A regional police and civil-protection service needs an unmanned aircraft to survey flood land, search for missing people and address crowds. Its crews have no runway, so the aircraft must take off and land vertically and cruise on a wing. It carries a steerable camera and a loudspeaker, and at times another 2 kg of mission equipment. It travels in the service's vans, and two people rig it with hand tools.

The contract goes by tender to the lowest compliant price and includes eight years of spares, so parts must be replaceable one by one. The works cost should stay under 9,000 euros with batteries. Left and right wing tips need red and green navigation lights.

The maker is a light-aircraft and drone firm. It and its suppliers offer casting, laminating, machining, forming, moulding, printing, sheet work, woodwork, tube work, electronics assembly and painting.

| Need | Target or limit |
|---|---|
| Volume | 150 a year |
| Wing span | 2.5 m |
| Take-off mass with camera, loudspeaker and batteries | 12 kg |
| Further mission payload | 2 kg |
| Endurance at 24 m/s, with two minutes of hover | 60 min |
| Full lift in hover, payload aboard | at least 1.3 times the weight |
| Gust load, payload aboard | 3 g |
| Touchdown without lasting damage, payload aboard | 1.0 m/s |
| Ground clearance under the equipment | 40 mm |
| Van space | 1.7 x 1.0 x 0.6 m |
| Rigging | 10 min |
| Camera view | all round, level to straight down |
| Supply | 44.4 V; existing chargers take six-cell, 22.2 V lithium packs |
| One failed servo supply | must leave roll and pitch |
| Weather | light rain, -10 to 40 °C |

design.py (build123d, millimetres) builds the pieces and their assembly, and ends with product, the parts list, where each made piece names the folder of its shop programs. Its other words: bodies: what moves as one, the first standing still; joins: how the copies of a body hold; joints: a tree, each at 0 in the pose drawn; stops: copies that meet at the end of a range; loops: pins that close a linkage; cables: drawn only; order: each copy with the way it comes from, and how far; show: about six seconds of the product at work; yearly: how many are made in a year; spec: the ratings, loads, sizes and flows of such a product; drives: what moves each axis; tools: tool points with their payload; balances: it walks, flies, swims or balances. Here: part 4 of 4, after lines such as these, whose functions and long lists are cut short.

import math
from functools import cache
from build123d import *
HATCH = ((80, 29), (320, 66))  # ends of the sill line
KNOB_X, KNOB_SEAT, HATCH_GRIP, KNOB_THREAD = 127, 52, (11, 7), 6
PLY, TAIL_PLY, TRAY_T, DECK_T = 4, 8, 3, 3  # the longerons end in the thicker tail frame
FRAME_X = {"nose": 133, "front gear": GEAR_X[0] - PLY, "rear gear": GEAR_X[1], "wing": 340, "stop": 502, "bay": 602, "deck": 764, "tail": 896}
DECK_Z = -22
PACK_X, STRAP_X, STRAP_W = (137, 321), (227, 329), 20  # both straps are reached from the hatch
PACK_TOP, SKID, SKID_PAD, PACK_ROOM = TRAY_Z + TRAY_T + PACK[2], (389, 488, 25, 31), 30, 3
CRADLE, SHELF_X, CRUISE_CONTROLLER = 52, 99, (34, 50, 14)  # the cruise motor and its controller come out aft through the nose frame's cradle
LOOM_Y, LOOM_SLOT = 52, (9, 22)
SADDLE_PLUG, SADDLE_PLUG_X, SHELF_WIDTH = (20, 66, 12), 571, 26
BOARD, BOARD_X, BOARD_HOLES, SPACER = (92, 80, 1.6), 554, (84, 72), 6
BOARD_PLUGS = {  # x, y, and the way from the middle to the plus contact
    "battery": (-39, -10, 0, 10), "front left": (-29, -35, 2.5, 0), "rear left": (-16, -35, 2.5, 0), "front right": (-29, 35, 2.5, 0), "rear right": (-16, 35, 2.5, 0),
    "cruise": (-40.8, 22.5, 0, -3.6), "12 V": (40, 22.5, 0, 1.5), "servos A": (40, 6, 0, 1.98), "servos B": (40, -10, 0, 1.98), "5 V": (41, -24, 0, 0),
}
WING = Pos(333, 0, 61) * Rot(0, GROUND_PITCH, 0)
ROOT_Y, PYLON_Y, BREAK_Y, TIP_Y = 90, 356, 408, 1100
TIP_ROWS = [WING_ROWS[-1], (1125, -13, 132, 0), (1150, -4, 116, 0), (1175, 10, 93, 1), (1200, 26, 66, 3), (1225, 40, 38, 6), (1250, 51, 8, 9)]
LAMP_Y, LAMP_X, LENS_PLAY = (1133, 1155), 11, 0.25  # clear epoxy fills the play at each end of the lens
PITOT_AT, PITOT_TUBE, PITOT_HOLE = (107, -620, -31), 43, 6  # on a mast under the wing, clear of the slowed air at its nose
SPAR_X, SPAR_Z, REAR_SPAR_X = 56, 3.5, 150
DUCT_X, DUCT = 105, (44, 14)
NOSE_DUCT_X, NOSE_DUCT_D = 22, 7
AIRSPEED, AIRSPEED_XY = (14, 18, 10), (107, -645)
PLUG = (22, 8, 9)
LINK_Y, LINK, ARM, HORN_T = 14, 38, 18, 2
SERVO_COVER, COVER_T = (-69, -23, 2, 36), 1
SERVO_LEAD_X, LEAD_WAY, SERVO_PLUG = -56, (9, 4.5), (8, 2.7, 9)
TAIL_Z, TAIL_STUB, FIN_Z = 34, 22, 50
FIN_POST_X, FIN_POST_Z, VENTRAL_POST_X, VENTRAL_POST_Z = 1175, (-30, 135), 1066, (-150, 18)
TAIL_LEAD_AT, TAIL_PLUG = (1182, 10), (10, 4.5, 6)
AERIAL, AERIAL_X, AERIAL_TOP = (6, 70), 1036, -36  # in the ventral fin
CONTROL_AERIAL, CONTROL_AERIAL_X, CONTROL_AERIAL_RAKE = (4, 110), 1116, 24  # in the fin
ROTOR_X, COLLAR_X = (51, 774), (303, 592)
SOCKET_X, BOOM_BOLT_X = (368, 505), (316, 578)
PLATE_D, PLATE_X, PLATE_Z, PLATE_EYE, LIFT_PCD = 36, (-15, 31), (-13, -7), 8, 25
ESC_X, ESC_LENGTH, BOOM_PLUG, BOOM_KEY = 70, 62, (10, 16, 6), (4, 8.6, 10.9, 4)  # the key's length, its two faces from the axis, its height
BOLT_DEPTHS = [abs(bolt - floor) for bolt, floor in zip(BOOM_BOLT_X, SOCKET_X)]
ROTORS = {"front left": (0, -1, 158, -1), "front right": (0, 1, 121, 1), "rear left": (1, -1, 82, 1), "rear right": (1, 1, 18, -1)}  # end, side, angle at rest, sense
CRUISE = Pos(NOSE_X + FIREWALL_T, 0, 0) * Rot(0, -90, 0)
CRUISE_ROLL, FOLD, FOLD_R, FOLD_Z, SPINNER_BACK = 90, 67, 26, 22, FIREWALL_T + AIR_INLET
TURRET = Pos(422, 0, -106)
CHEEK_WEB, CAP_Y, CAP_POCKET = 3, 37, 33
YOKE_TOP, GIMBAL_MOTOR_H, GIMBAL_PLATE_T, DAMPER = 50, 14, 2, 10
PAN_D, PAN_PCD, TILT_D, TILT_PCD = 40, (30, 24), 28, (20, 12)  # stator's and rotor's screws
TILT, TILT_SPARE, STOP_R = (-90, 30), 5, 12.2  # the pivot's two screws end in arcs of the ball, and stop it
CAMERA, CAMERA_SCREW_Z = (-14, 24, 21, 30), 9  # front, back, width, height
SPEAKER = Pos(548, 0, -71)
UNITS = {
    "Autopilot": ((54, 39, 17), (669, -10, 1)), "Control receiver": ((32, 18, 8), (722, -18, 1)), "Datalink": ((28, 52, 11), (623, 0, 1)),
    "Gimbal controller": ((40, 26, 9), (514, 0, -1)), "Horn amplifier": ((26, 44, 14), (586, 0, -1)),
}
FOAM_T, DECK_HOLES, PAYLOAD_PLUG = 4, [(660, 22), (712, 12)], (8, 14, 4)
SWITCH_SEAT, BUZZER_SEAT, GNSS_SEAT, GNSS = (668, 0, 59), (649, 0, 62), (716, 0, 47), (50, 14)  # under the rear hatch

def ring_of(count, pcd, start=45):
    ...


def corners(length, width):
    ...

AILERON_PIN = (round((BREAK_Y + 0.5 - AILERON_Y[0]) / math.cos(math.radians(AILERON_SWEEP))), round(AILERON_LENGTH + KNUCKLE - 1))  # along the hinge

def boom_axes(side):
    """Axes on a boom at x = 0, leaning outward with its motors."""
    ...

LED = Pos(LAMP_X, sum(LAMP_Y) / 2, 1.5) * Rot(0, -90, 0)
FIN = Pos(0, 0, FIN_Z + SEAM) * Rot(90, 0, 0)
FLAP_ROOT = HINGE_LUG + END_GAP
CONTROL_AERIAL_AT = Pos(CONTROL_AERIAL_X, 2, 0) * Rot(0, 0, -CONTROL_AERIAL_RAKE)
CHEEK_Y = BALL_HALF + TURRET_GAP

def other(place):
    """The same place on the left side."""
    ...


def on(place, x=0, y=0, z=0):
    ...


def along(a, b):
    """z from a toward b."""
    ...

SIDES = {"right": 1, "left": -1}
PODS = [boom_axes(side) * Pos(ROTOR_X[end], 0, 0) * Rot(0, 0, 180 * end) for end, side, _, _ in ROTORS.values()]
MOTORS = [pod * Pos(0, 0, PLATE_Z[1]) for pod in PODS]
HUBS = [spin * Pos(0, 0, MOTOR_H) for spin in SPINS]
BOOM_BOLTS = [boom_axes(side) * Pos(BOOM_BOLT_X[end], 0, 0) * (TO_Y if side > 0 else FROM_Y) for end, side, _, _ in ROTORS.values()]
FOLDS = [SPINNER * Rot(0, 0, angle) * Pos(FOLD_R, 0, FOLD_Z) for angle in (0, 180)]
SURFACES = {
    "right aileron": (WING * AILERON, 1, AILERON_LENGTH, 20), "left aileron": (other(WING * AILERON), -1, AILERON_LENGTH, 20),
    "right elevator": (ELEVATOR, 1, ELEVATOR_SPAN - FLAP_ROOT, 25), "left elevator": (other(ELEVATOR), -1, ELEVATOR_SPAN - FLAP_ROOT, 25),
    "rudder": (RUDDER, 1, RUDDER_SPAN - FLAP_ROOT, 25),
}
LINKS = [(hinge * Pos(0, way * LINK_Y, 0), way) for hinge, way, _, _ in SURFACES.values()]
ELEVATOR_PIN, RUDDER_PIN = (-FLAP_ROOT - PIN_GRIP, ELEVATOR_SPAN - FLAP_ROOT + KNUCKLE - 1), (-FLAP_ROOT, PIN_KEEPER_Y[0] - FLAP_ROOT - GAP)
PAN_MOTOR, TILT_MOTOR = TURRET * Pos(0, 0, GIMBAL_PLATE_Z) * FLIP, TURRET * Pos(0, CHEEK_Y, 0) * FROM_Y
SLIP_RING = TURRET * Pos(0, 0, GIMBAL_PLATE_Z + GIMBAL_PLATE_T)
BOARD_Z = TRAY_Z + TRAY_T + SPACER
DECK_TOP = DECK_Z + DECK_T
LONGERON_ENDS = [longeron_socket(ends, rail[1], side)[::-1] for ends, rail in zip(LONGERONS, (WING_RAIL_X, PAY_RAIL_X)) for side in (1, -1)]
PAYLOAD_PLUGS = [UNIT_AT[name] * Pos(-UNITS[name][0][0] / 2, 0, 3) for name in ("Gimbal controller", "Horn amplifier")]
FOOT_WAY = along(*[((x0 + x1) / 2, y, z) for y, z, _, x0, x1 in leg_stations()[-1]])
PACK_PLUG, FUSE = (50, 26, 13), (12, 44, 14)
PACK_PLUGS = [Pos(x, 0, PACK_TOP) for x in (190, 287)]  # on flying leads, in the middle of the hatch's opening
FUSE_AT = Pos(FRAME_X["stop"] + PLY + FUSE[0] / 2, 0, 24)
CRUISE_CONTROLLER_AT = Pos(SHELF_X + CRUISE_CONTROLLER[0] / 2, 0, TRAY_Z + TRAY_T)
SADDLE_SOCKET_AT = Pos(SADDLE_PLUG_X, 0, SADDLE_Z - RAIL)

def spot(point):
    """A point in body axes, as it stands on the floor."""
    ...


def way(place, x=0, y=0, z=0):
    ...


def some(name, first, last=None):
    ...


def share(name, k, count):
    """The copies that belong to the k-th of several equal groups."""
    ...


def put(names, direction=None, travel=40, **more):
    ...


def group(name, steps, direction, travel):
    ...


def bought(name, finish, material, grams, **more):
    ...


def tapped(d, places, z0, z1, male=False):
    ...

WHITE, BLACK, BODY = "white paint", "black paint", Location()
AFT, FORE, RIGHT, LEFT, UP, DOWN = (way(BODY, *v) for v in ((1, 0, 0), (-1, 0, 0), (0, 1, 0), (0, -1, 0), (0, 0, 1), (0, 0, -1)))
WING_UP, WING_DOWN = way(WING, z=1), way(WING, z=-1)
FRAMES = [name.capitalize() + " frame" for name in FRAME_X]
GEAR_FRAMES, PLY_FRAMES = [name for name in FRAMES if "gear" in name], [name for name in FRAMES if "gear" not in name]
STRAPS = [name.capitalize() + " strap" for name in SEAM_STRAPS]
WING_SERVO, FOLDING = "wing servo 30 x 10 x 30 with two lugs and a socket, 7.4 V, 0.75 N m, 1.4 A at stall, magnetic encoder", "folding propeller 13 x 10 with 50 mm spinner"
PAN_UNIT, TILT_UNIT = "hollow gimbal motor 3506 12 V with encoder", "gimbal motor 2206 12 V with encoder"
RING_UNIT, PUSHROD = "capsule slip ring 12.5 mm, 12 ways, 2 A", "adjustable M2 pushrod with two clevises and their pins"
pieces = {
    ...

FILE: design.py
    "Cruise controller": bought("speed controller 60 V 40 A with brake and current limit", BLACK, "aluminium", 60),
    "Spinner": bought(FOLDING, "aluminium", "aluminium", 48, threads=tapped(6, [(0, 0)], SPINNER_BACK, 27)),
    "Cruise blade": bought(FOLDING, "black plastic", "carbon fibre", 11),
    "Blade pin": bought(FOLDING, "stainless steel", "stainless steel", 0.7),
    "Servo case": bought(WING_SERVO, "black anodised aluminium", "aluminium", 21),
    "Servo arm": bought(WING_SERVO, "aluminium", "aluminium", 2),
    "Servo plug": bought("servo plug, 3 ways, 3 A", "black plastic", "PA6", 0.4),
    "Pushrod": bought(PUSHROD, "stainless steel", "stainless steel", 2.6),
    "Clevis pin": bought(PUSHROD, "stainless steel", "stainless steel", 0.2),
    "Wing dowel": bought("half-length grooved pin ISO 8745 6 x 16", "stainless steel", "stainless steel", 3.5),
    "Battery pack": bought("lithium battery pack 6S 22.2 V 18 Ah, built to the bay with its cells at the front end and rigid foam behind, with protection and thermistor", "#28457a plastic", "lithium polymer", 1964),
    "Battery strap": bought("hook-and-loop strap 20 mm", "black fabric", "fabric", 8),
    "Controller strap": bought("hook-and-loop strap 12 mm", "black fabric", "fabric", 2),
    "Pull loop": bought("self-adhesive pull loop of 20 mm webbing", "red fabric", "fabric", 2),
    "Main plug": bought("anti-spark connector QS8, 110 A, 180 A for 30 s", "black plastic", "PA6", 36),
    "Boom plug": bought("blind-mating plug, 2 ways of 30 A and 2 for signals", "black plastic", "PA6", 2),
    "Boom socket": bought("blind-mating socket, 2 ways of 30 A and 2 for signals", "black plastic", "PA6", 2),
    "Saddle plug": bought("floating drawer plug, 8 ways of 35 A and 24 of 5 A", "black plastic", "PA6", 22),
    "Saddle socket": bought("drawer socket, 8 ways of 35 A and 24 of 5 A", "black plastic", "PA6", 22),
    "Tail plug": bought("blind-mating plug, 3 ways, 3 A", "black plastic", "PA6", 0.5),
    "Tail socket": bought("blind-mating socket, 3 ways, 3 A", "black plastic", "PA6", 0.5),
    "Payload plug": bought("keyed plug with latch, 2 A", "white plastic", "PA6", 0.5),
    "Main fuse": bought("bolt-down fuse 200 A 58 V, with lugs and insulating sleeve", "black plastic", "PA6", 18),
    "Board spacer": bought("nylon spacer 6 x 3.2 x 6", "white plastic", "PA6", 0.2),
    "Autopilot": bought("autopilot 5 V 2.5 W with inertial sensors, barometer and two servo rails", "dark grey plastic", "ABS", 42),
    "Control receiver": bought("radio control receiver 868 MHz 5 V 0.5 W", "black plastic", "ABS", 8),
    "Datalink": bought("telemetry and video radio 2.4 GHz 12 V 4 W", "black anodised aluminium", "aluminium", 35),
    "Gimbal controller": bought("two-axis gimbal controller 12 V 1 A", "black plastic", "ABS", 14),
    "Horn amplifier": bought("audio amplifier module 12 V 15 W", "black anodised aluminium", "aluminium", 28),
    "Satellite receiver": bought("GNSS receiver with compass 5 V 0.7 W", "black plastic", "ABS", 32),
    "Safety switch": bought("arming push button with lamp 3.3 V", "red plastic", "ABS", 3),
    "Buzzer": bought("buzzer 5 V", "black plastic", "ABS", 3),
    "Aerial": bought("sleeve dipole 2.4 GHz with coaxial lead", "black plastic", "brass", 6),
    "Control aerial": bought("rod antenna 868 MHz with coaxial lead", "black plastic", "brass", 6),
    "Cable bush": bought("nylon cable bush 6 x 4.5 x 10", "white plastic", "PA6", 0.2),
    "Loom grommet": bought("oval EPDM grommet for a 12 x 25 hole in 4 mm plate", "black rubber", "rubber", 1.1),
    "Hatch knob": bought("captive wing screw M4 x 17", "black plastic", "steel", 3, threads=tapped(4, [(0, 0)], -HATCH_GRIP[0], -HATCH_GRIP[0] - KNOB_THREAD, True)),
    "Wing socket": bought("blind-mating socket, 9 ways, 5 A", "black plastic", "PA6", 3),
    "Wing plug": bought("blind-mating plug, 9 ways, 5 A", "black plastic", "PA6", 3),
    "Green lamp": bought("navigation lamp, green, 7.4 V 0.5 W", "green plastic", "PC", 1),
    "Red lamp": bought("navigation lamp, red, 7.4 V 0.5 W", "red plastic", "PC", 1),
    "Pitot probe": bought("pitot-static probe 4 mm with mast", "dark grey paint", "aluminium", 5),
    "Airspeed sensor": bought("differential pressure sensor 5 V", "black plastic", "PA6", 4),
    "Horn driver": bought("neodymium compression driver 4 ohm 15 W", BLACK, "steel", 280),
    "Damper": bought("rubber bobbin mount 9 x 10, M3 male and female", "black rubber", "rubber", 2, threads=tapped(3, [(0, 0)], 0, -5, True) + tapped(3, [(0, 0)], DAMPER, DAMPER - 4.5)),
    "Pan stator": bought(PAN_UNIT, BLACK, "aluminium", 32, threads=tapped(2.5, ring_of(4, PAN_PCD[0]), 0, 5)),
    "Pan rotor": bought(PAN_UNIT, BLACK, "aluminium", 26, threads=tapped(2.5, ring_of(4, PAN_PCD[1]), GIMBAL_MOTOR_H, GIMBAL_MOTOR_H - 5)),
    "Tilt stator": bought(TILT_UNIT, BLACK, "aluminium", 18, threads=tapped(2, ring_of(4, TILT_PCD[0]), 0, 5)),
    "Tilt rotor": bought(TILT_UNIT, BLACK, "aluminium", 14, threads=tapped(2, ring_of(4, TILT_PCD[1]), GIMBAL_MOTOR_H, GIMBAL_MOTOR_H - 5)),
    "Slip ring": bought(RING_UNIT, "black plastic", "PA6", 6),
    "Slip ring spindle": bought(RING_UNIT, "black plastic", "PA6", 2),
    "Bearing inner ring": {"bought": "BEARING 6800"},
    "Bearing outer ring": {"bought": "BEARING 6800"},
    "Camera": bought("zoom camera module 12 V 2 W with inertial sensor", "black plastic", "aluminium", 70,
                     threads=[{"male": False, "d": 2, "pitch": 0.4, "from": [CAMERA[1], 0, z], "to": [CAMERA[1] - 4, 0, z]} for z in (-CAMERA_SCREW_Z, CAMERA_SCREW_Z)]),
    "Camera window": bought("glass disc 28 x 2", "clear", "glass", 3),
}

bodies, joints, drives, loops, stops, joins = {"airframe": []}, [], [], [], [], []


def hinge(name, base, members, place, axis, **more):
    bodies[name] = members
    joints.append({"name": name, "type": "hinge", "on": base, "moves": name, "at": spot(place.position), "axis": way(place, *axis), **more})


def bond(piece, *others, how="glue"):
    joins.extend([piece, name, how] for name in others)


def propeller(k):
    senses = [rotor[3] for rotor in ROTORS.values()]
    return f"{'Anticlockwise' if senses[k] > 0 else 'Clockwise'} propeller-{senses[:k + 1].count(senses[k])}"


for k, name in enumerate(ROTORS):
    n = k + 1
    hinge(f"{name} rotor", "airframe", [f"Lift rotor-{n}", propeller(k), f"Clamp plate-{n}", *share("Propeller screw", k, 2)], MOTORS[k], (0, 0, ROTORS[name][3]))
    drives.append({"joint": f"{name} rotor", "by": [f"Lift stator-{n}", f"Lift rotor-{n}"], "rated": 1.0, "peak": 1.6, "speed": 39600})
hinge("cruise propeller", "airframe", ["Cruise rotor-1", "Spinner-1", *some("Blade pin", 1, 2)], CRUISE, (0, 0, 1), after={"blade 1": FOLD, "blade 2": FOLD})
drives.append({"joint": "cruise propeller", "by": ["Cruise stator-1", "Cruise rotor-1"], "rated": 0.8, "peak": 1.3, "speed": 48000})
for n, fold in enumerate(FOLDS, 1):
    hinge(f"blade {n}", "cruise propeller", [f"Cruise blade-{n}"], fold, (0, -1, 0), range=[0, FOLD], holds_by="load")
    stops += [{"joint": f"blade {n}", "at": end, "between": [f"Cruise blade-{n}", "Spinner-1"]} for end in (0, FOLD)]
    bond("Spinner-1", f"Blade pin-{n}", how="press")
for k, (name, (place, _, _, travel)) in enumerate(SURFACES.items()):
    n, link, flap = k + 1, LINKS[k][0], name.capitalize() + "-1"
    hinge(name, "airframe", [flap, f"Control horn-{n}"], place, (0, 1, 0), range=[-travel, travel])
    # Pushrod and servo arm have no range of their own: they follow the surface through the same angle
    hinge(f"{name} pushrod", name, [f"Pushrod-{n}", *share("Clevis pin", k, 2)], link * Pos(0, 0, -ARM), (0, 1, 0))
    hinge(f"{name} servo", "airframe", [f"Servo arm-{n}"], link * Pos(-LINK, 0, 0), (0, 1, 0))
    loops.append({"between": [f"{name} pushrod", f"{name} servo"], "at": spot(on(link, -LINK, 0, -ARM)), "axis": way(link, y=1)})
    drives.append({"joint": name, "by": [f"Servo case-{n}", f"Servo arm-{n}"], "rated": 0.3, "peak": 0.75, "speed": 400})
    bond(flap, f"Control horn-{n}")
    bond(f"Servo case-{n}", f"Servo plug-{n}", how="press")
    bond(f"Pushrod-{n}", *share("Clevis pin", k, 2), how="press")  # each pin is kept by its clevis's clip
hinge("camera pan", "airframe", ["Yoke-1", "Pan rotor-1", "Slip ring spindle-1", "Tilt stator-1", "Tilt pivot-1", "Cable bush-1", "Bearing inner ring-1", *some("Cheek cap", 1, 2),
                                 *some("Pan rotor screw", 1, 4), *some("Tilt stator screw", 1, 4), *some("Pivot screw", 1, 2)], TURRET, (0, 0, 1))
hinge("camera tilt", "camera pan", ["Ball front-1", "Ball back-1", "Tilt rotor-1", "Bearing outer ring-1", "Camera-1", "Camera window-1", *some("Ball screw", 1, 2),
                                    *some("Tilt rotor screw", 1, 4), *some("Camera screw", 1, 2)], TURRET, (0, 1, 0), range=list(TILT))
drives.append({"joint": "camera pan", "by": ["Pan stator-1", "Pan rotor-1"], "rated": 0.08, "peak": 0.12, "speed": 100})
drives.append({"joint": "camera tilt", "by": ["Tilt stator-1", "Tilt rotor-1"], "rated": 0.04, "peak": 0.06, "speed": 100})

for shell in ("Right shell-1", "Left shell-1"):
    bond(shell, *[f"{name}-1" for name in FRAMES + STRAPS], "Firewall-1", "Hatch rim-1", "Rear hatch rim-1", "Tail cone-1")
bond("Right shell-1", "Left shell-1")
for strap, frames in zip(STRAPS, (["Nose"], ["Wing"], ["Deck", "Tail"], ["Tail"])):
    bond(f"{strap}-1", *[f"{name} frame-1" for name in frames])
bond("Socket shelf-1", "Right wing rail-1", "Left wing rail-1", "Saddle socket-1")
bond("Battery tray-1", *[f"{name}-1" for name in FRAMES[:6]])
bond("Gear block-1", "Front gear frame-1", "Rear gear frame-1")
for k, name in enumerate(GEAR_FRAMES):
    bond(f"{name}-1", *share("Loom grommet", k, 2), how="snap")
bond("Hatch rim-1", "Wing frame-1")
bond("Avionics deck-1", "Bay frame-1", "Deck frame-1")
# Electronic units, their pad and the fuse stick on double-sided tape, so that they can be changed
bond("Avionics deck-1", "Autopilot pad-1", "Control receiver-1", "Datalink-1")
bond("Battery tray-1", "Gimbal controller-1", "Horn amplifier-1")
bond("Stop frame-1", "Main fuse-1")
bond("Rear hatch-1", "Buzzer-1", "Safety switch-1", "Satellite receiver-1")
bond("Autopilot-1", "Autopilot pad-1")
bond("Controller strap-1", "Cruise controller-1", "Battery tray-1", how="tie")
bond("Gimbal controller-1", "Payload plug-1", how="press")
bond("Horn amplifier-1", "Payload plug-2", how="press")
bond("Hatch rim-1", "Knob insert-1", how="press")
bond("Hatch-1", "Keeper insert-1", how="press")
bond("Rear hatch rim-1", *some("Rear hatch insert", 1, 2), how="press")
bond("Centre section-1", "Main spar-1", "Rear spar-1", "Saddle plug-1", *some("Skid pad", 1, 2))
bond("Tail cone-1", "Tail rod-1", "Fin post-1", "Ventral post-1", "Fin-1", "Ventral fin-1", "Aerial-1", *some("Tail socket", 1, 2))
bond("Fin-1", "Fin post-1", "Control aerial-1")
bond("Fin-1", "Fin insert-1", how="press")
bond("Ventral fin-1", "Ventral post-1", "Tail shoe-1")
bond("Belly panel-1", *some("Damper insert", 1, 4), how="press")
bond("Speaker horn-1", *some("Horn insert", 1, 4), how="press")
bond("Speaker horn-1", "Horn driver-1")
bond("Yoke-1", *some("Cheek cap", 1, 2))  # a sealant that peels off, for the screws under the caps
bond("Tilt pivot-1", "Cable bush-1")
bond("Ball front-1", "Bearing outer ring-1", "Camera window-1")
bond("Pitot probe-1", "Left outer bottom skin-1", "Left outer bottom core-1")
bond("Airspeed sensor-1", "Left outer bottom core-1")
BOOMS = ["Front boom-1", "Front boom-2", "Rear boom-1", "Rear boom-2"]
RAILS = ["Right wing rail-1", "Left wing rail-1", *some("Payload rail", 1, 2)]
for n, (boom, rail) in enumerate(zip(BOOMS, RAILS), 1):
    bond(f"Longeron-{n}", rail, "Deck frame-1", "Tail frame-1")
    bond(f"Boom liner-{n}", boom, f"Boom plug-{n}")
    bond(("Right", "Left")[n % 2] + " pylon-1", f"Boom socket-{n}")
    bond(f"Motor plate-{n}", f"Pod top-{n}", f"Pod bottom-{n}")
    bond(f"Pod top-{n}", f"Pod bottom-{n}")
for n, (side, lamp) in enumerate((("Right", "Green lamp-1"), ("Left", "Red lamp-1")), 1):
    pylon, root, servo_rib, tip, rail = (f"{side} {name}-1" for name in ("pylon", "root rib", "servo rib", "wing tip", "wing rail"))
    bond(rail, "Wing frame-1", "Stop frame-1", "Bay frame-1", f"Upper sill-{n}")
    bond(rail, f"Wing dowel-{n}", how="press")
    bond(f"Payload rail-{n}", "Wing frame-1", "Bay frame-1", f"Lower sill-{n}")
    bond(f"{side} shell-1", f"Upper sill-{n}", f"Lower sill-{n}")
    bond(f"Battery strap-{n}", f"Battery pack-{n}", "Battery tray-1", how="tie")
    bond(f"Battery pack-{n}", f"Pull loop-{n}")
    bond(f"Main plug-{n}", "Battery pack-1", how="rests")
    bond(f"{side} leg-1", f"{side} foot-1")
    bond(pylon, "Main spar-1", "Rear spar-1", f"Wing socket-{n}")
    for face in ("top", "bottom"):
        inner, outer = (f"{side} {panel} {face} core-1" for panel in ("inner", "outer"))
        bond(f"{side} inner {face} skin-1", "Centre section-1", pylon, inner)
        bond(f"{side} outer {face} skin-1", root, servo_rib, tip, f"Aileron web-{n}", outer)
        bond(inner, "Main spar-1", "Rear spar-1")
        bond(outer, f"Wing joiner-{n}", f"Outer spar-{n}", f"Wing pin-{n}", f"Aileron web-{n}")
    for panel in ("inner", "outer"):
        for layer in ("skin", "core"):
            bond(f"{side} {panel} top {layer}-1", f"{side} {panel} bottom {layer}-1")
    bond(f"Wing joiner-{n}", root, f"Spar bush-{n}")
    bond(f"Outer spar-{n}", f"Spar bush-{n}", servo_rib, tip)
    bond(f"Aileron web-{n}", f"Hinge bracket-{n}")
    bond(root, f"Wing plug-{n}", f"Wing pin-{n}")
    bond(root, f"Lock insert-{n}", how="press")
    bond(tip, f"{side} lamp lens-1", lamp)
    bond(f"{side} tailplane-1", f"Tail plug-{n}")
    bond(f"{side} tailplane-1", f"Tail insert-{n}", how="press")


def moves(*runs):
    return [[length * v for v in direction] for direction, length in runs]


def servo_steps(k):
    link, outward = LINKS[k]
    below = way(link, z=-1)
    servo = [put([f"Servo case-{k + 1}", f"Servo arm-{k + 1}"]), put(f"Servo plug-{k + 1}", way(link, y=-outward), 15)]
    return [*group(f"servo {k + 1}", servo, below, 40), put(share("Lug screw", k, 2), below), put(f"Servo cover-{k + 1}", below), put(share("Servo screw", k, 2), below)]


def pushrod_steps(k):
    link, outward = LINKS[k]
    return [put(f"Pushrod-{k + 1}", way(link, z=-1)), put(share("Clevis pin", k, 2), way(link, y=outward), 10)]


def flap_steps(k, chord, pin, ys, end):
    """A surface with its horn comes from aft; its pin then goes in from the root (end -1) or the tip (1)."""
    name, (link, outward) = list(SURFACES)[k], LINKS[k]
    flap = {"group": f"{name} with horn", "steps": [put(name.capitalize() + "-1"), put(f"Control horn-{k + 1}", way(link, z=-1))]}
    return [flap, put(f"@{name} with horn", path=moves((way(link, x=1), 6), (way(chord, x=1), 90))), put(pin, way(link, y=end * outward), ys[1] - ys[0] + 10)]


def outer_wing(k, side, lamp):
    """Built up on the bottom skin, which lies in a cradle; the bottom core's grooves place the spar, the joiner and the pin."""
    n, out, inward = k + 1, (RIGHT, LEFT)[k], (LEFT, RIGHT)[k]
    root = [put(f"{side} root rib-1"), put(f"Lock insert-{n}", WING_UP), put(f"Wing pin-{n}", out, 60), put(f"Wing plug-{n}", inward)]
    spar = [put(f"{side} wing tip-1"), put(lamp, way(WING, x=-1)), put(f"{side} lamp lens-1", way(WING, x=-1)), put(f"Outer spar-{n}", inward), put(f"{side} servo rib-1", inward, 220)]
    spar += [put(f"Spar bush-{n}", inward, 60), put(f"Wing joiner-{n}", inward, 60), *group(f"{side} wing root".lower(), root, inward, 200)]
    steps = [put(f"{side} outer bottom skin-1"), put(f"{side} outer bottom core-1", WING_UP), *group(f"{side} spar".lower(), spar, WING_UP, 40)]
    steps += group(f"{side} web".lower(), [put(f"Aileron web-{n}"), put(f"Hinge bracket-{n}", way(LINKS[k][0], x=1), 15)], WING_UP, 40)
    steps += [put("Pitot probe-1", WING_DOWN), put("Airspeed sensor-1", WING_UP)] * k + [put(f"{side} outer top core-1", WING_UP), put(f"{side} outer top skin-1", WING_UP)]
    steps += [*flap_steps(k, WING, f"Aileron pin-{n}", AILERON_PIN, -1), *servo_steps(k), *pushrod_steps(k)]
    return [*group(f"{side} outer wing".lower(), steps, out, 180), put(f"Lock screw-{n}", WING_UP)]


def boom_steps(k):
    n, pod, name = k + 1, PODS[k], list(ROTORS)[k]
    tip, up, down = way(pod, x=-1), way(pod, z=1), way(pod, z=-1)
    head = [put(f"Motor plate-{n}"), put([f"Lift stator-{n}", f"Lift rotor-{n}"], up), put(share("Motor screw", k, 4), down), put(f"Pod bottom-{n}", down), put(f"Pod top-{n}", up, 50)]
    steps = [put(BOOMS[k]), put(f"Boom liner-{n}", way(pod, x=1), 90), put(f"Boom plug-{n}", way(pod, x=1), 20), put(f"Lift controller-{n}", tip, 110)]
    steps += [*group(f"{name} pod", head, tip, 60), put(share("Pod screw", k, 3), down)]
    return [*group(f"{name} boom", steps, tip, 110), put(f"Boom bolt-{n}", way(BOOM_BOLTS[k], z=1), 45), put(f"Boom nut-{n}", way(BOOM_BOLTS[k], z=-1), 15)]


def tailplane_steps(n, side, inward):
    steps = [put(f"{side} tailplane-1"), put(f"Tail insert-{n}", UP), put(f"Tail plug-{n}", inward), *flap_steps(n + 1, BODY, f"Elevator pin-{n}", ELEVATOR_PIN, -1)]
    return steps + servo_steps(n + 1) + pushrod_steps(n + 1)


fin_steps = [put("Fin-1"), put("Fin insert-1", UP, 10), put("Control aerial-1", way(FIN * CONTROL_AERIAL_AT, y=-1), 125), *flap_steps(4, BODY, "Rudder pin-1", RUDDER_PIN, 1), put("Pin keeper-1", UP, 10), *servo_steps(4), *pushrod_steps(4)]
deck = [put("Avionics deck-1"), put(["Autopilot pad-1", "Control receiver-1", "Datalink-1"], UP), put("Autopilot-1", UP)]
ball_steps = [put("Ball front-1"), put(["Tilt stator-1", "Tilt rotor-1"], RIGHT), put(some("Tilt rotor screw", 1, 4), LEFT, 60), put(["Bearing inner ring-1", "Bearing outer ring-1"], LEFT),
              put("Camera window-1", FORE), *group("camera", [put("Ball back-1"), put("Camera-1", FORE), put(some("Camera screw", 1, 2), AFT)], AFT, 70), put(some("Ball screw", 1, 2), AFT)]
turret = [put("Gimbal plate-1"), put(["Pan stator-1", "Pan rotor-1"], DOWN), put(["Slip ring-1", "Slip ring spindle-1"], UP), put(some("Pan stator screw", 1, 4), UP), put("Yoke-1", DOWN),
          put(some("Pan rotor screw", 1, 4), DOWN, 100), *group("camera ball", ball_steps, DOWN, 95), put(some("Tilt stator screw", 1, 4), RIGHT), put("Tilt pivot-1", LEFT),
          put(some("Pivot screw", 1, 2), LEFT), put("Cable bush-1", LEFT), put("Cheek cap-1", RIGHT), put("Cheek cap-2", LEFT)]
payload = [put("Belly panel-1"), put(some("Damper insert", 1, 4), UP), put(some("Damper", 1, 4), UP),
           *group("loudspeaker", [put("Speaker horn-1"), put(some("Horn insert", 1, 4), UP), put("Horn driver-1", UP)], DOWN, 40), put(some("Horn screw", 1, 4), UP),
           *group("turret", turret, UP, 130), put(some("Damper screw", 1, 4), UP)]
centre_wing = [put("Centre section-1"), put(["Saddle plug-1", *some("Skid pad", 1, 2)], DOWN), put(["Main spar-1", "Rear spar-1"], RIGHT, 520)]
for n, (side, out) in enumerate((("Right", RIGHT), ("Left", LEFT)), 1):
    centre_wing += [put(f"{side} pylon-1", out, 80), put(f"Wing socket-{n}", out), put(f"Boom socket-{3 - n}", FORE, 90), put(f"Boom socket-{5 - n}", AFT, 110)]
    centre_wing += [put(f"{side} inner {face} {layer}-1", direction) for layer in ("core", "skin") for face, direction in (("bottom", WING_DOWN), ("top", WING_UP))]
longeron_ways = [way(along(a, b), z=1) for a, b in LONGERON_ENDS]

order = [
    put("Battery tray-1"), put(some("Board spacer", 1, 4), UP), put("Power board-1", UP), put(some("Board screw", 1, 4), UP), put(some("Board nut", 1, 4), DOWN),
    put(["Gimbal controller-1", "Horn amplifier-1"], DOWN), put(some("Payload plug", 1, 2), FORE, 12),
    put("Front gear frame-1", DOWN, 100), put("Gear block-1", AFT, 20), put("Rear gear frame-1", path=moves((AFT, 8), (DOWN, 100))),
    put(some("Loom grommet", 1, 2), FORE, 15), put(some("Loom grommet", 3, 4), AFT, 15),

    put("Wing frame-1", DOWN, 100), put("Nose frame-1", DOWN, 100), put("Stop frame-1", UP), put("Main fuse-1", AFT),
    put(RAILS[:2], AFT, 280), put(some("Wing dowel", 1, 2), UP), put("Socket shelf-1", RIGHT, 120), put("Saddle socket-1", UP),
    put(RAILS[2:], AFT, 300), put("Bay frame-1", AFT), put(["Upper sill-1", "Lower sill-1"], RIGHT), put(["Upper sill-2", "Lower sill-2"], LEFT),
    *group("avionics", deck, AFT, 40), put("Deck frame-1", AFT),
    put("Longeron-3", longeron_ways[2], 340), put("Tail frame-1", longeron_ways[2]), put("Longeron-4", longeron_ways[3], 340),
    put([f"{name}-1" for name in STRAPS[:3]], DOWN), put("Spine strap-1", UP), put("Right shell-1", RIGHT, 100),
    *group("front rim", [put("Hatch rim-1"), put("Knob insert-1", UP)], LEFT, 140),
    *group("rear rim", [put("Rear hatch rim-1"), put(some("Rear hatch insert", 1, 2), UP)], LEFT, 140),
    *[put(f"Longeron-{n}", longeron_ways[n - 1], 380) for n in (1, 2)], put("Firewall-1", LEFT, 100),
    *group("tail end", [put("Tail cone-1"), put("Tail socket-1", RIGHT), put("Tail socket-2", LEFT), put("Aerial-1", DOWN)], LEFT, 100), put("Left shell-1", LEFT, 100),
    put(["Cruise stator-1", "Cruise rotor-1"], path=moves((AFT, 125), (UP, 130))), put(some("Cruise motor screw", 1, 4), FORE),
    put("Cruise controller-1", path=moves((AFT, 45), (UP, 130))), put("Controller strap-1", in_place="tied"),
    put(["Right leg-1", "Left leg-1"], DOWN), put(some("Leg screw", 1, 4), DOWN), put("Right foot-1", way(FOOT_WAY, z=1), 20), put("Left foot-1", way(other(FOOT_WAY), z=1), 20),
    put("Ventral post-1", DOWN, 80), put("Ventral fin-1", DOWN, 130), put("Tail shoe-1", [0, 0, -1], 10), put("Fin post-1", UP, 100), put("Tail rod-1", RIGHT, 190),
    *group("fin with rudder", fin_steps, UP, 100),
    *group("right tail", tailplane_steps(1, "Right", LEFT), RIGHT, 150),
    *group("left tail", tailplane_steps(2, "Left", RIGHT), LEFT, 150), put(some("Tail screw", 1, 2), UP),
    *group("payload", payload, DOWN, 60), put(some("Belly screw", 1, 4), DOWN),
    *group("centre wing", centre_wing, UP, 70), put(some("Wing bolt", 1, 4), UP, 50),
    *[step for k in range(4) for step in boom_steps(k)], *outer_wing(0, "Right", "Green lamp-1"), *outer_wing(1, "Left", "Red lamp-1"),
    *group("folding propeller", [put("Spinner-1"), *[step for n, fold in enumerate(FOLDS, 1) for step in (put(f"Cruise blade-{n}", way(fold, x=1, z=-0.3)), put(f"Blade pin-{n}", way(fold, y=1), 16))]], FORE, 170),
    *[step for k, hub in enumerate(HUBS) for step in (put(propeller(k), way(hub, z=1)), put(f"Clamp plate-{k + 1}", way(hub, z=1)), put(share("Propeller screw", k, 2), way(hub, z=1)))],
    {"group": "rear pack", "steps": [put("Battery pack-2"), put("Pull loop-2", FORE)]}, put("@rear pack", path=moves((FORE, PACK_X[1] - PACK_X[0]), (UP, 130))),
    *group("front pack", [put("Battery pack-1"), put("Pull loop-1", UP)], UP, 130), put(some("Battery strap", 1, 2), in_place="tied"), put(some("Main plug", 1, 2), UP, 60),
    {"group": "front lid", "steps": [put("Hatch-1"), put("Keeper insert-1", UP)]},
    put("@front lid", way(BODY, -1, 0, 0.4), 80, turn={"at": spot((HATCH[1][0], 0, 86)), "axis": [0, 1, 0], "angle": 12}), put("Hatch knob-1", UP),
    *group("rear lid", [put("Rear hatch-1"), put(["Safety switch-1", "Buzzer-1", "Satellite receiver-1"], DOWN, 40)], UP, 60), put(some("Rear hatch screw", 1, 2), UP),
]

# Wiring
# 44.4 V (50.4 full), two packs in series, each through its anti-spark plug, 8 AWG in silicone; 46 A in hover, 148 A for 30 s at most -> 200 A fuse -> power board J1, and back from J10
#   J2 to J5, a 40 A fuse each, 14 AWG -> saddle plug -> boom plugs -> four 60 V lift controllers, limited to 29 A from the supply and 31 A in the motor (1.6 N m) -> three phases to each lift motor
#   J6, an XT60 for the whole climb's current, 40 A fuse, 14 AWG -> 60 V cruise controller, limited to 29 A (1.3 N m at 0.045 N m/A) -> three phases to the cruise motor
#   A short in one branch opens that branch's fuse alone, and leaves the converters their supply
# Each of the four 5 A converters has a fuse of its own
# 5 V 1 A with the current and voltage signals, J7 -> autopilot -> satellite receiver, control receiver, airspeed sensor, buzzer, safety switch
# 7.4 V, J8 -> the autopilot's servo rail A -> right aileron, left elevator, rudder and green lamp: 4.3 A with all three stalled
# 7.4 V, J11 -> servo rail B -> left aileron, right elevator and red lamp: 2.9 A. Either rail alone leaves roll and pitch
#   The wings' share passes the saddle plug and the wing plugs, the elevators' the tail plugs; each lead ends in a plug at its servo
# 12 V 3 A, J9, a plug that no servo lead fits -> datalink, horn amplifier -> driver, and gimbal controller -> pan motor, and through the slip ring tilt motor, encoders and camera
# Video and telemetry go out at 2.4 GHz from the ventral fin, commands come in at 868 MHz at the fin
# Stop: the safety switch and the radio command block all five throttle signals; either anti-spark plug cuts the supply
# Not drawn are the packs' balance leads, the ring lugs, and the slack that lets a pod, a servo, the rear hatch or the belly panel come off before it is unplugged
cables = []
RED, DARK, SIGNAL, STACKED = "red rubber", "black rubber", "grey rubber", (0, 0, 0.8)
BOARD_TOP = BOARD_Z + BOARD[2]
PILOT_X, PILOT_Y = UNITS["Autopilot"][1][:2]
PILOT_TOP = DECK_TOP + FOAM_T + UNITS["Autopilot"][0][2]


def cable(d, finish, *points, body="airframe", last=None):
    points, through = [Vector(p) for p in points], []
    for k, point in enumerate(points):
        runs = [(b - a).normalized() / math.sqrt((b - a).length) for a, b in zip(points[max(k - 1, 0):k + 1], points[max(k - 1, 0) + 1:k + 2])]
        through.append([last if last and k == len(points) - 1 else body, spot(point), way(BODY, *sum(runs, Vector()))])
    cables.append({"d": d, "finish": finish, "through": through})


def twin(*points, apart=(0, 0.8, 0), d=1.5):
    """A light supply lead and its return; the signal cores run with them."""
    for finish, side in ((RED, 1), (DARK, -1)):
        cable(d, finish, *[Vector(p) + Vector(apart) * side for p in points])


def pin(name, pole=0):
    """A contact of the power board's plug: pole 1 plus, -1 minus, 0 the plug's middle."""
    x, y, dx, dy = BOARD_PLUGS[name]
    return Vector(BOARD_X + x + pole * dx, y + pole * dy, BOARD_TOP)


def above(point, height):
    return Vector(point) + Vector(0, 0, height)


def through_frames(y, z, *names):
    return [(FRAME_X[name] + PLY / 2, y, z) for name in names]


def in_wing(side, *points):
    return [on(WING, x, side * y, z) for x, y, z in points]


def from_autopilot(side, lane):
    """Signal leads go forward through the bay frame, over the power board."""
    return [(PILOT_X - 6 - 5 * lane, PILOT_Y + side * 5, PILOT_TOP), (630, side * (3 + 3 * lane) - 4, 14), (FRAME_X["bay"], side * (3 + 3 * lane), 14)]


def to_saddle(side, lane, x):
    """From ahead or from aft, up through the shelf into the socket."""
    y = side * (4 + 4 * lane)
    return [(SADDLE_PLUG_X + x, y, 16), on(SADDLE_SOCKET_AT, 0, y)]


def into_wing(side, lane):
    """From the saddle plug over the rear spar, and out between the spars; seven lanes lie side by side."""
    x, y = DUCT_X - 14 + 4.6 * lane, 4 + 4 * lane
    return [on(SADDLE_SOCKET_AT, 0, side * y, 2 * SADDLE_PLUG[2]), (SADDLE_PLUG_X - 12, side * y, 64), (515, side * y, 64), (483, side * (y + 1), 70),
            *in_wing(side, (x + 8, y + 24, 9), *[(x, v, SPAR_Z) for v in (ROOT_Y - 10, 180, 270, PYLON_Y - 2)])]


def beside_packs(z):
    return [(x, -LOOM_Y, z) for x in (FRAME_X["wing"] - 2, FRAME_X["wing"] + 20, FRAME_X["stop"] - 15, FRAME_X["stop"] + PLY)]


# The plugs' right contacts join the packs in series; their left ones are minus (front) and plus (rear)
MAIN_D, CONTACT = 6.3, PACK_PLUG[1] / 4
for plug, end in zip(PACK_PLUGS, (-1, 1)):
    for side in (-1, 1):
        contact = on(plug, end * PACK_PLUG[0] / 2, side * CONTACT, PACK_PLUG[2] / 2)
        cable(MAIN_D, RED if side * end < 0 else DARK, (contact.X + (-24 if end < 0 else 40), contact.Y, PACK_TOP), contact + (12 * end, 0, 1), contact)
MINUS, LINK_OUT, PLUS, LINK_IN = (on(plug, end * PACK_PLUG[0] / 2, side * CONTACT, PACK_PLUG[2] / 2) for plug, end in zip(PACK_PLUGS, (1, -1)) for side in (-1, 1))
cable(MAIN_D, DARK, LINK_OUT, above((LINK_OUT + LINK_IN) / 2, 1), LINK_IN)
cable(MAIN_D, DARK, MINUS, (236, -16, 63), (250, -38, 53), (256, -47, 28), (264, -51, 4), *through_frames(-LOOM_Y, -4, "rear gear"), *beside_packs(-4), (524, -46, -1), above(pin("battery", -1), 14), pin("battery", -1))
cable(MAIN_D, RED, PLUS, (240, -16, 56), (224, -37, 54), (216, -46, 34), (221, -51, 12), *through_frames(-LOOM_Y, 4, "front gear", "rear gear"), *beside_packs(4), (521, -48, 12), (519, -35, 23), on(FUSE_AT, 0, -FUSE[1] / 2, FUSE[2] / 2))
cable(MAIN_D, RED, on(FUSE_AT, 0, FUSE[1] / 2, FUSE[2] / 2), (517, 35, 23), (524, 26, 8), above(pin("battery", 1), 16), pin("battery", 1))
for d, finish, pole in ((3.4, RED, 1), (3.4, DARK, -1), (2, SIGNAL, 0)):
    start = [pin("cruise", pole), above(pin("cruise", pole), 26), (514, 37, 11 + 4 * pole)] if pole else [*from_autopilot(1, 3), (550, 44, 12)]
    cable(d, finish, *start, (514, 51, 5 * pole), *through_frames(LOOM_Y, 5 * pole, "stop", "wing", "rear gear", "front gear"), *through_frames(44, 5 * pole, "nose"),
          (125, 34, 2 + 4 * pole), (124, 19 - 4 * pole, 3 * pole - 2), on(CRUISE_CONTROLLER_AT, 8, 14 - 4 * pole, CRUISE_CONTROLLER[2]))
for z in (-3, 0, 3):
    cable(2.6, DARK, (SHELF_X + 3, -25, z - 19), (96, -31, z - 19), (86, -28, z - 19), (62, -21 - z / 2, z / 2 - 21), (49, -19.5 - z / 2, z / 2 - 19.5), (43.5, -15.3 - z / 2, z / 2 - 15.3))
for k, (name, (end, side, _, _)) in enumerate(ROTORS.items()):
    boom, aft = boom_axes(side), 2 * end - 1
    for core, (d, finish, y, z) in enumerate(((3.4, RED, 3, -6.3), (3.4, DARK, -3, -6.3), (2, SIGNAL, 0, 6.3))):
        lane = 4 * end + core
        start = [pin(name, 1 - 2 * core), above(pin(name, 1 - 2 * core), 20)] if core < 2 else from_autopilot(side, end)
        turn = WING.position.X + DUCT_X - 14 + 4.6 * lane
        cable(d, finish, *start, *to_saddle(side, lane, -10 if core < 2 else 10))
        cable(d, finish, *into_wing(side, lane), on(boom, turn + aft * 6, -side * 7, 5), on(boom, turn + aft * 22, y, -2), on(boom, SOCKET_X[end] - aft * BOOM_PLUG[0], y, 0))
        cable(d, finish, *[on(boom, SOCKET_X[end] + aft * x, y, v) for x, v in ((BOOM_PLUG[0], 0), (38, z), *[(depth, z) for depth in BOLT_DEPTHS])],
              on(boom, ROTOR_X[end] - aft * (ESC_X + ESC_LENGTH), y, z))
    for y in (-2.8, 0, 2.8):
        cable(2.6, DARK, *[on(PODS[k], x, y, z) for x, z in ((ESC_X, 0), (50, 0), (32, PLATE_Z[1] + 4), (20, PLATE_Z[1] + 2.8))])
for k, side in enumerate(SIDES.values()):
    link, outward = LINKS[k]
    twin(*from_autopilot(side, 2), *to_saddle(side, 3, 10))
    twin(*into_wing(side, 3), *in_wing(side, (DUCT_X, BREAK_Y - PLUG[1], SPAR_Z)), apart=(0.6, 0.6, 0))
    twin(*in_wing(side, (DUCT_X + 3, BREAK_Y + PLUG[1], SPAR_Z), (99, 520, SPAR_Z), (89, 640, 3)), *[on(link, SERVO_LEAD_X, outward * y) for y in (-45, -20, SERVO_COVER[2])], apart=STACKED)
    lamp = [(83, 661, 7), (70, 668.3, 10.4), (SPAR_X, 675.7, 10.6), (49, 679.3, 8), (43, 682.4, 3.2), (37, 688, 2), (NOSE_DUCT_X + 1, 707, 2), *[(NOSE_DUCT_X, y, 2) for y in (722, 760, 870, 990)], (NOSE_DUCT_X + 4, TIP_Y - 4, 2)]
    twin(*in_wing(side, (DUCT_X - 3, BREAK_Y + PLUG[1], SPAR_Z), (93, 520, SPAR_Z), (84, 640, 4), *lamp, (NOSE_DUCT_X + 5, 1130, 2), (LAMP_X + 8, LED.position.Y, 1.5), tuple(LED.position)), apart=STACKED)
SENSOR = WING * Pos(AIRSPEED_XY)
twin(*in_wing(-1, (DUCT_X, BREAK_Y + PLUG[1], SPAR_Z), (96, 520, 6), (88.5, 612, 6.5), (93, 638, 6)), on(SENSOR, -AIRSPEED[0] / 2, 0, 6), apart=STACKED)
for x in (-1.5, 1.5):  # hoses for total and static pressure
    cable(2, "clear rubber", *in_wing(1, (PITOT_AT[0] + x, PITOT_AT[1], 2), (PITOT_AT[0] + x, PITOT_AT[1] - 6, 7)), on(SENSOR, x, AIRSPEED[1] / 2, 7))
DECK_HOLE, TAIL_HOLE = (Vector(*at, DECK_Z) for at in DECK_HOLES)
for k, y in ((2, 12), (3, -12), (4, 17)):  # under the deck, away from the compass
    link, outward = LINKS[k]
    run = [(PILOT_X + 20, PILOT_Y + 8 + y / 4, PILOT_TOP), TAIL_HOLE + (-8, y / 4 - 4, 24), TAIL_HOLE + (0, y / 4, 1), (735, y / 3 + 4, -36), *through_frames(y / 3, -38, "deck"), *through_frames(y / 3, -20, "tail"), (VENTRAL_POST_X, y, -8)]
    if k < 4:
        x, inner = TAIL_LEAD_AT
        twin(*run, (1160, y, 6), (x, outward * (inner - 1), 22), (x, outward * (inner + 1), TAIL_Z - 3), (x, outward * (TAIL_STUB - TAIL_PLUG[2]), TAIL_Z), apart=(0.8, 0, 0))
        twin(*[on(link, SERVO_LEAD_X, outward * v) for v in (TAIL_PLUG[2] - FLAP_ROOT - LINK_Y, SERVO_COVER[2])], apart=(0.8, 0, 0))
    else:
        twin(*run, (1170, 12, -10), (1194, 2, 12), *[on(link, SERVO_LEAD_X, v) for v in (-26, -10, SERVO_COVER[2])], apart=(0.6, 0.6, 0))
for name, y, d in (("5 V", -24, 1.5), ("servos B", -12, 2), ("servos A", 2, 2)):
    twin(pin(name), above(pin(name), 16), (612, y, 2), (PILOT_X - 27, y, -3), apart=(0, d / 2, 0), d=d)
twin(pin("12 V"), above(pin("12 V"), 16), (610, 18, 2), (620, 14, -8))  # 12 V to the datalink
for x, end in ((572, (582, 22, -36)), (566, (524, 13, -34))):  # 12 V round the payload rail to the amplifier and the gimbal controller
    twin(pin("12 V"), above(pin("12 V"), 14), (x + 2, 47, -10), (x, 54, -28), (x - 1, 45, -41), end, apart=(0.8, 0, 0))
for y, end in ((1, [(592, 12, -47), (586, 10, -43)]), (-3, [(570, 8, -48), (534, 4, -34)])):  # sound to the amplifier; commands and video between datalink and gimbal
    twin((637, 20 + y, -11), DECK_HOLE + (-7, y, 11), DECK_HOLE + (0, y, 1), (645, 17 + y, -36), *through_frames(12 + y, -46, "bay"), *end)
for target, y in ((above(GNSS_SEAT, -GNSS[1]) + (-18, -8, 0), -2), ((712, -18, DECK_TOP + 8), -20), (above(SWITCH_SEAT, -6), -8), (above(BUZZER_SEAT, -8), -22)):
    start = Vector(PILOT_X + 8, y, PILOT_TOP)
    twin(start, above((start + Vector(target)) / 2, 14 if Vector(target).Z < 0 else -4), target)
twin((PILOT_X - 22, -26, PILOT_TOP), (638, -24, 6), (630, -21, -8))  # autopilot to datalink
cable(1.5, DARK, (637, 24, -13), DECK_HOLE + (-6, 4, 9), DECK_HOLE + (2, 4, 1), (690, 18, -36), *through_frames(10, -41, "deck"), *through_frames(0, -28, "tail"),
      (AERIAL_X - 25, 0, -24), (AERIAL_X - 5, 0, -27), (AERIAL_X, 0, AERIAL_TOP))  # coaxial leads to the aerials
cable(1.5, DARK, (738, -18, -15), (750, -14, -8), *through_frames(-8, 4, "deck"), *through_frames(-6, 8, "tail"), (VENTRAL_POST_X, -12, 8), (1103, -3, 16), (CONTROL_AERIAL_X - 3, 0, 40), on(FIN * CONTROL_AERIAL_AT))
GIMBAL_PLUG, HORN_PLUG = (on(plug, -PAYLOAD_PLUG[0] / 2, 0, PAYLOAD_PLUG[2] / 2) for plug in PAYLOAD_PLUGS)
twin(HORN_PLUG, (557, 0, -42), (549, 0, -60), on(SPEAKER, z=-1))  # amplifier to driver
twin(GIMBAL_PLUG + (0, -4, 0), (470, -2, -34.5), on(SLIP_RING, 22, 0, 5), on(SLIP_RING, 6, 0, 2.6))  # gimbal controller to slip ring and pan motor
twin(GIMBAL_PLUG + (0, 4, 0), (480, 2, -41), on(PAN_MOTOR, 45, 0, 5), on(PAN_MOTOR, PAN_D / 2, 0, 4))
for x, side in corners(1.4, 2):
    y = CHEEK_Y + CHEEK_WEB + 0.6
    down = [on(TURRET, x, side * v, z) for v, z in ((4, YOKE_TOP - 1.5), (y - 7, YOKE_TOP - 2), (y - 1.5, YOKE_TOP - 4.5), (y, YOKE_TOP - 12), (y, 24), (y + 1.7, 15), (y + 3, 6))]
    ends = [on(TURRET, x, side * (y + 1), 1), on(TURRET, x, side * CHEEK_Y, 0)] + [on(TURRET, x, -20, 0), on(TURRET, x, -CAMERA[2] / 2, 0)] * (side < 0)
    cable(1.2, RED if x > 0 else DARK, *down, *ends, body="camera pan", last="camera tilt" if side < 0 else None)

FLIGHT = [f"{name} rotor" for name in ROTORS]
FULL_THRUST = 55  # newtons from each rotor that the airframe is sized for
product = {
    "name": "VTOL fixed-wing survey drone", "yearly": 150,
    "pieces": pieces, "bodies": bodies, "joins": joins, "joints": joints, "loops": loops, "stops": stops, "drives": drives, "cables": cables, "order": order,
    "balances": True,
    "tools": [{"on": "Belly panel-1", "at": spot(((TURRET.position.X + SPEAKER.position.X) / 2, 0, SPEAKER.position.Z)), "payload_kg": 2}],
    "show": [
        {"move": {"right aileron": 20, "left aileron": -20, "right elevator": -25, "left elevator": -25, "rudder": 25}, "seconds": 0.6},
        {"move": {"right aileron": -20, "left aileron": 20, "right elevator": 25, "left elevator": 25, "rudder": -25}, "seconds": 0.8},
        {"move": {**{name: 0 for name in SURFACES}, **{name: 1080 for name in FLIGHT}}, "seconds": 1.5, "steady": True},
        {"move": {"blade 1": FOLD, "blade 2": FOLD, **{name: 1440 for name in FLIGHT}}, "seconds": 0.5, "steady": True},
        {"move": {"cruise propeller": 1080, "camera pan": -100, "camera tilt": -70, **{name: 2160 for name in FLIGHT}}, "seconds": 1.4, "steady": True},
        {"light": True, "seconds": 0.2},
        {"move": {"cruise propeller": 2160, "camera pan": 80, "camera tilt": -20, "right aileron": 10, "left aileron": -10}, "seconds": 1.4, "steady": True},
    ],
    "spec": {
        "grams": 12000, "size": [None, 2 * TIP_ROWS[-1][0], None], "volts": 44.4,
        "loads": [{"on": f"Lift stator-{n}", "newtons": FULL_THRUST, "way": way(motor, z=1), "at": spot(motor.position)} for n, motor in enumerate(MOTORS, 1)],
    },
}
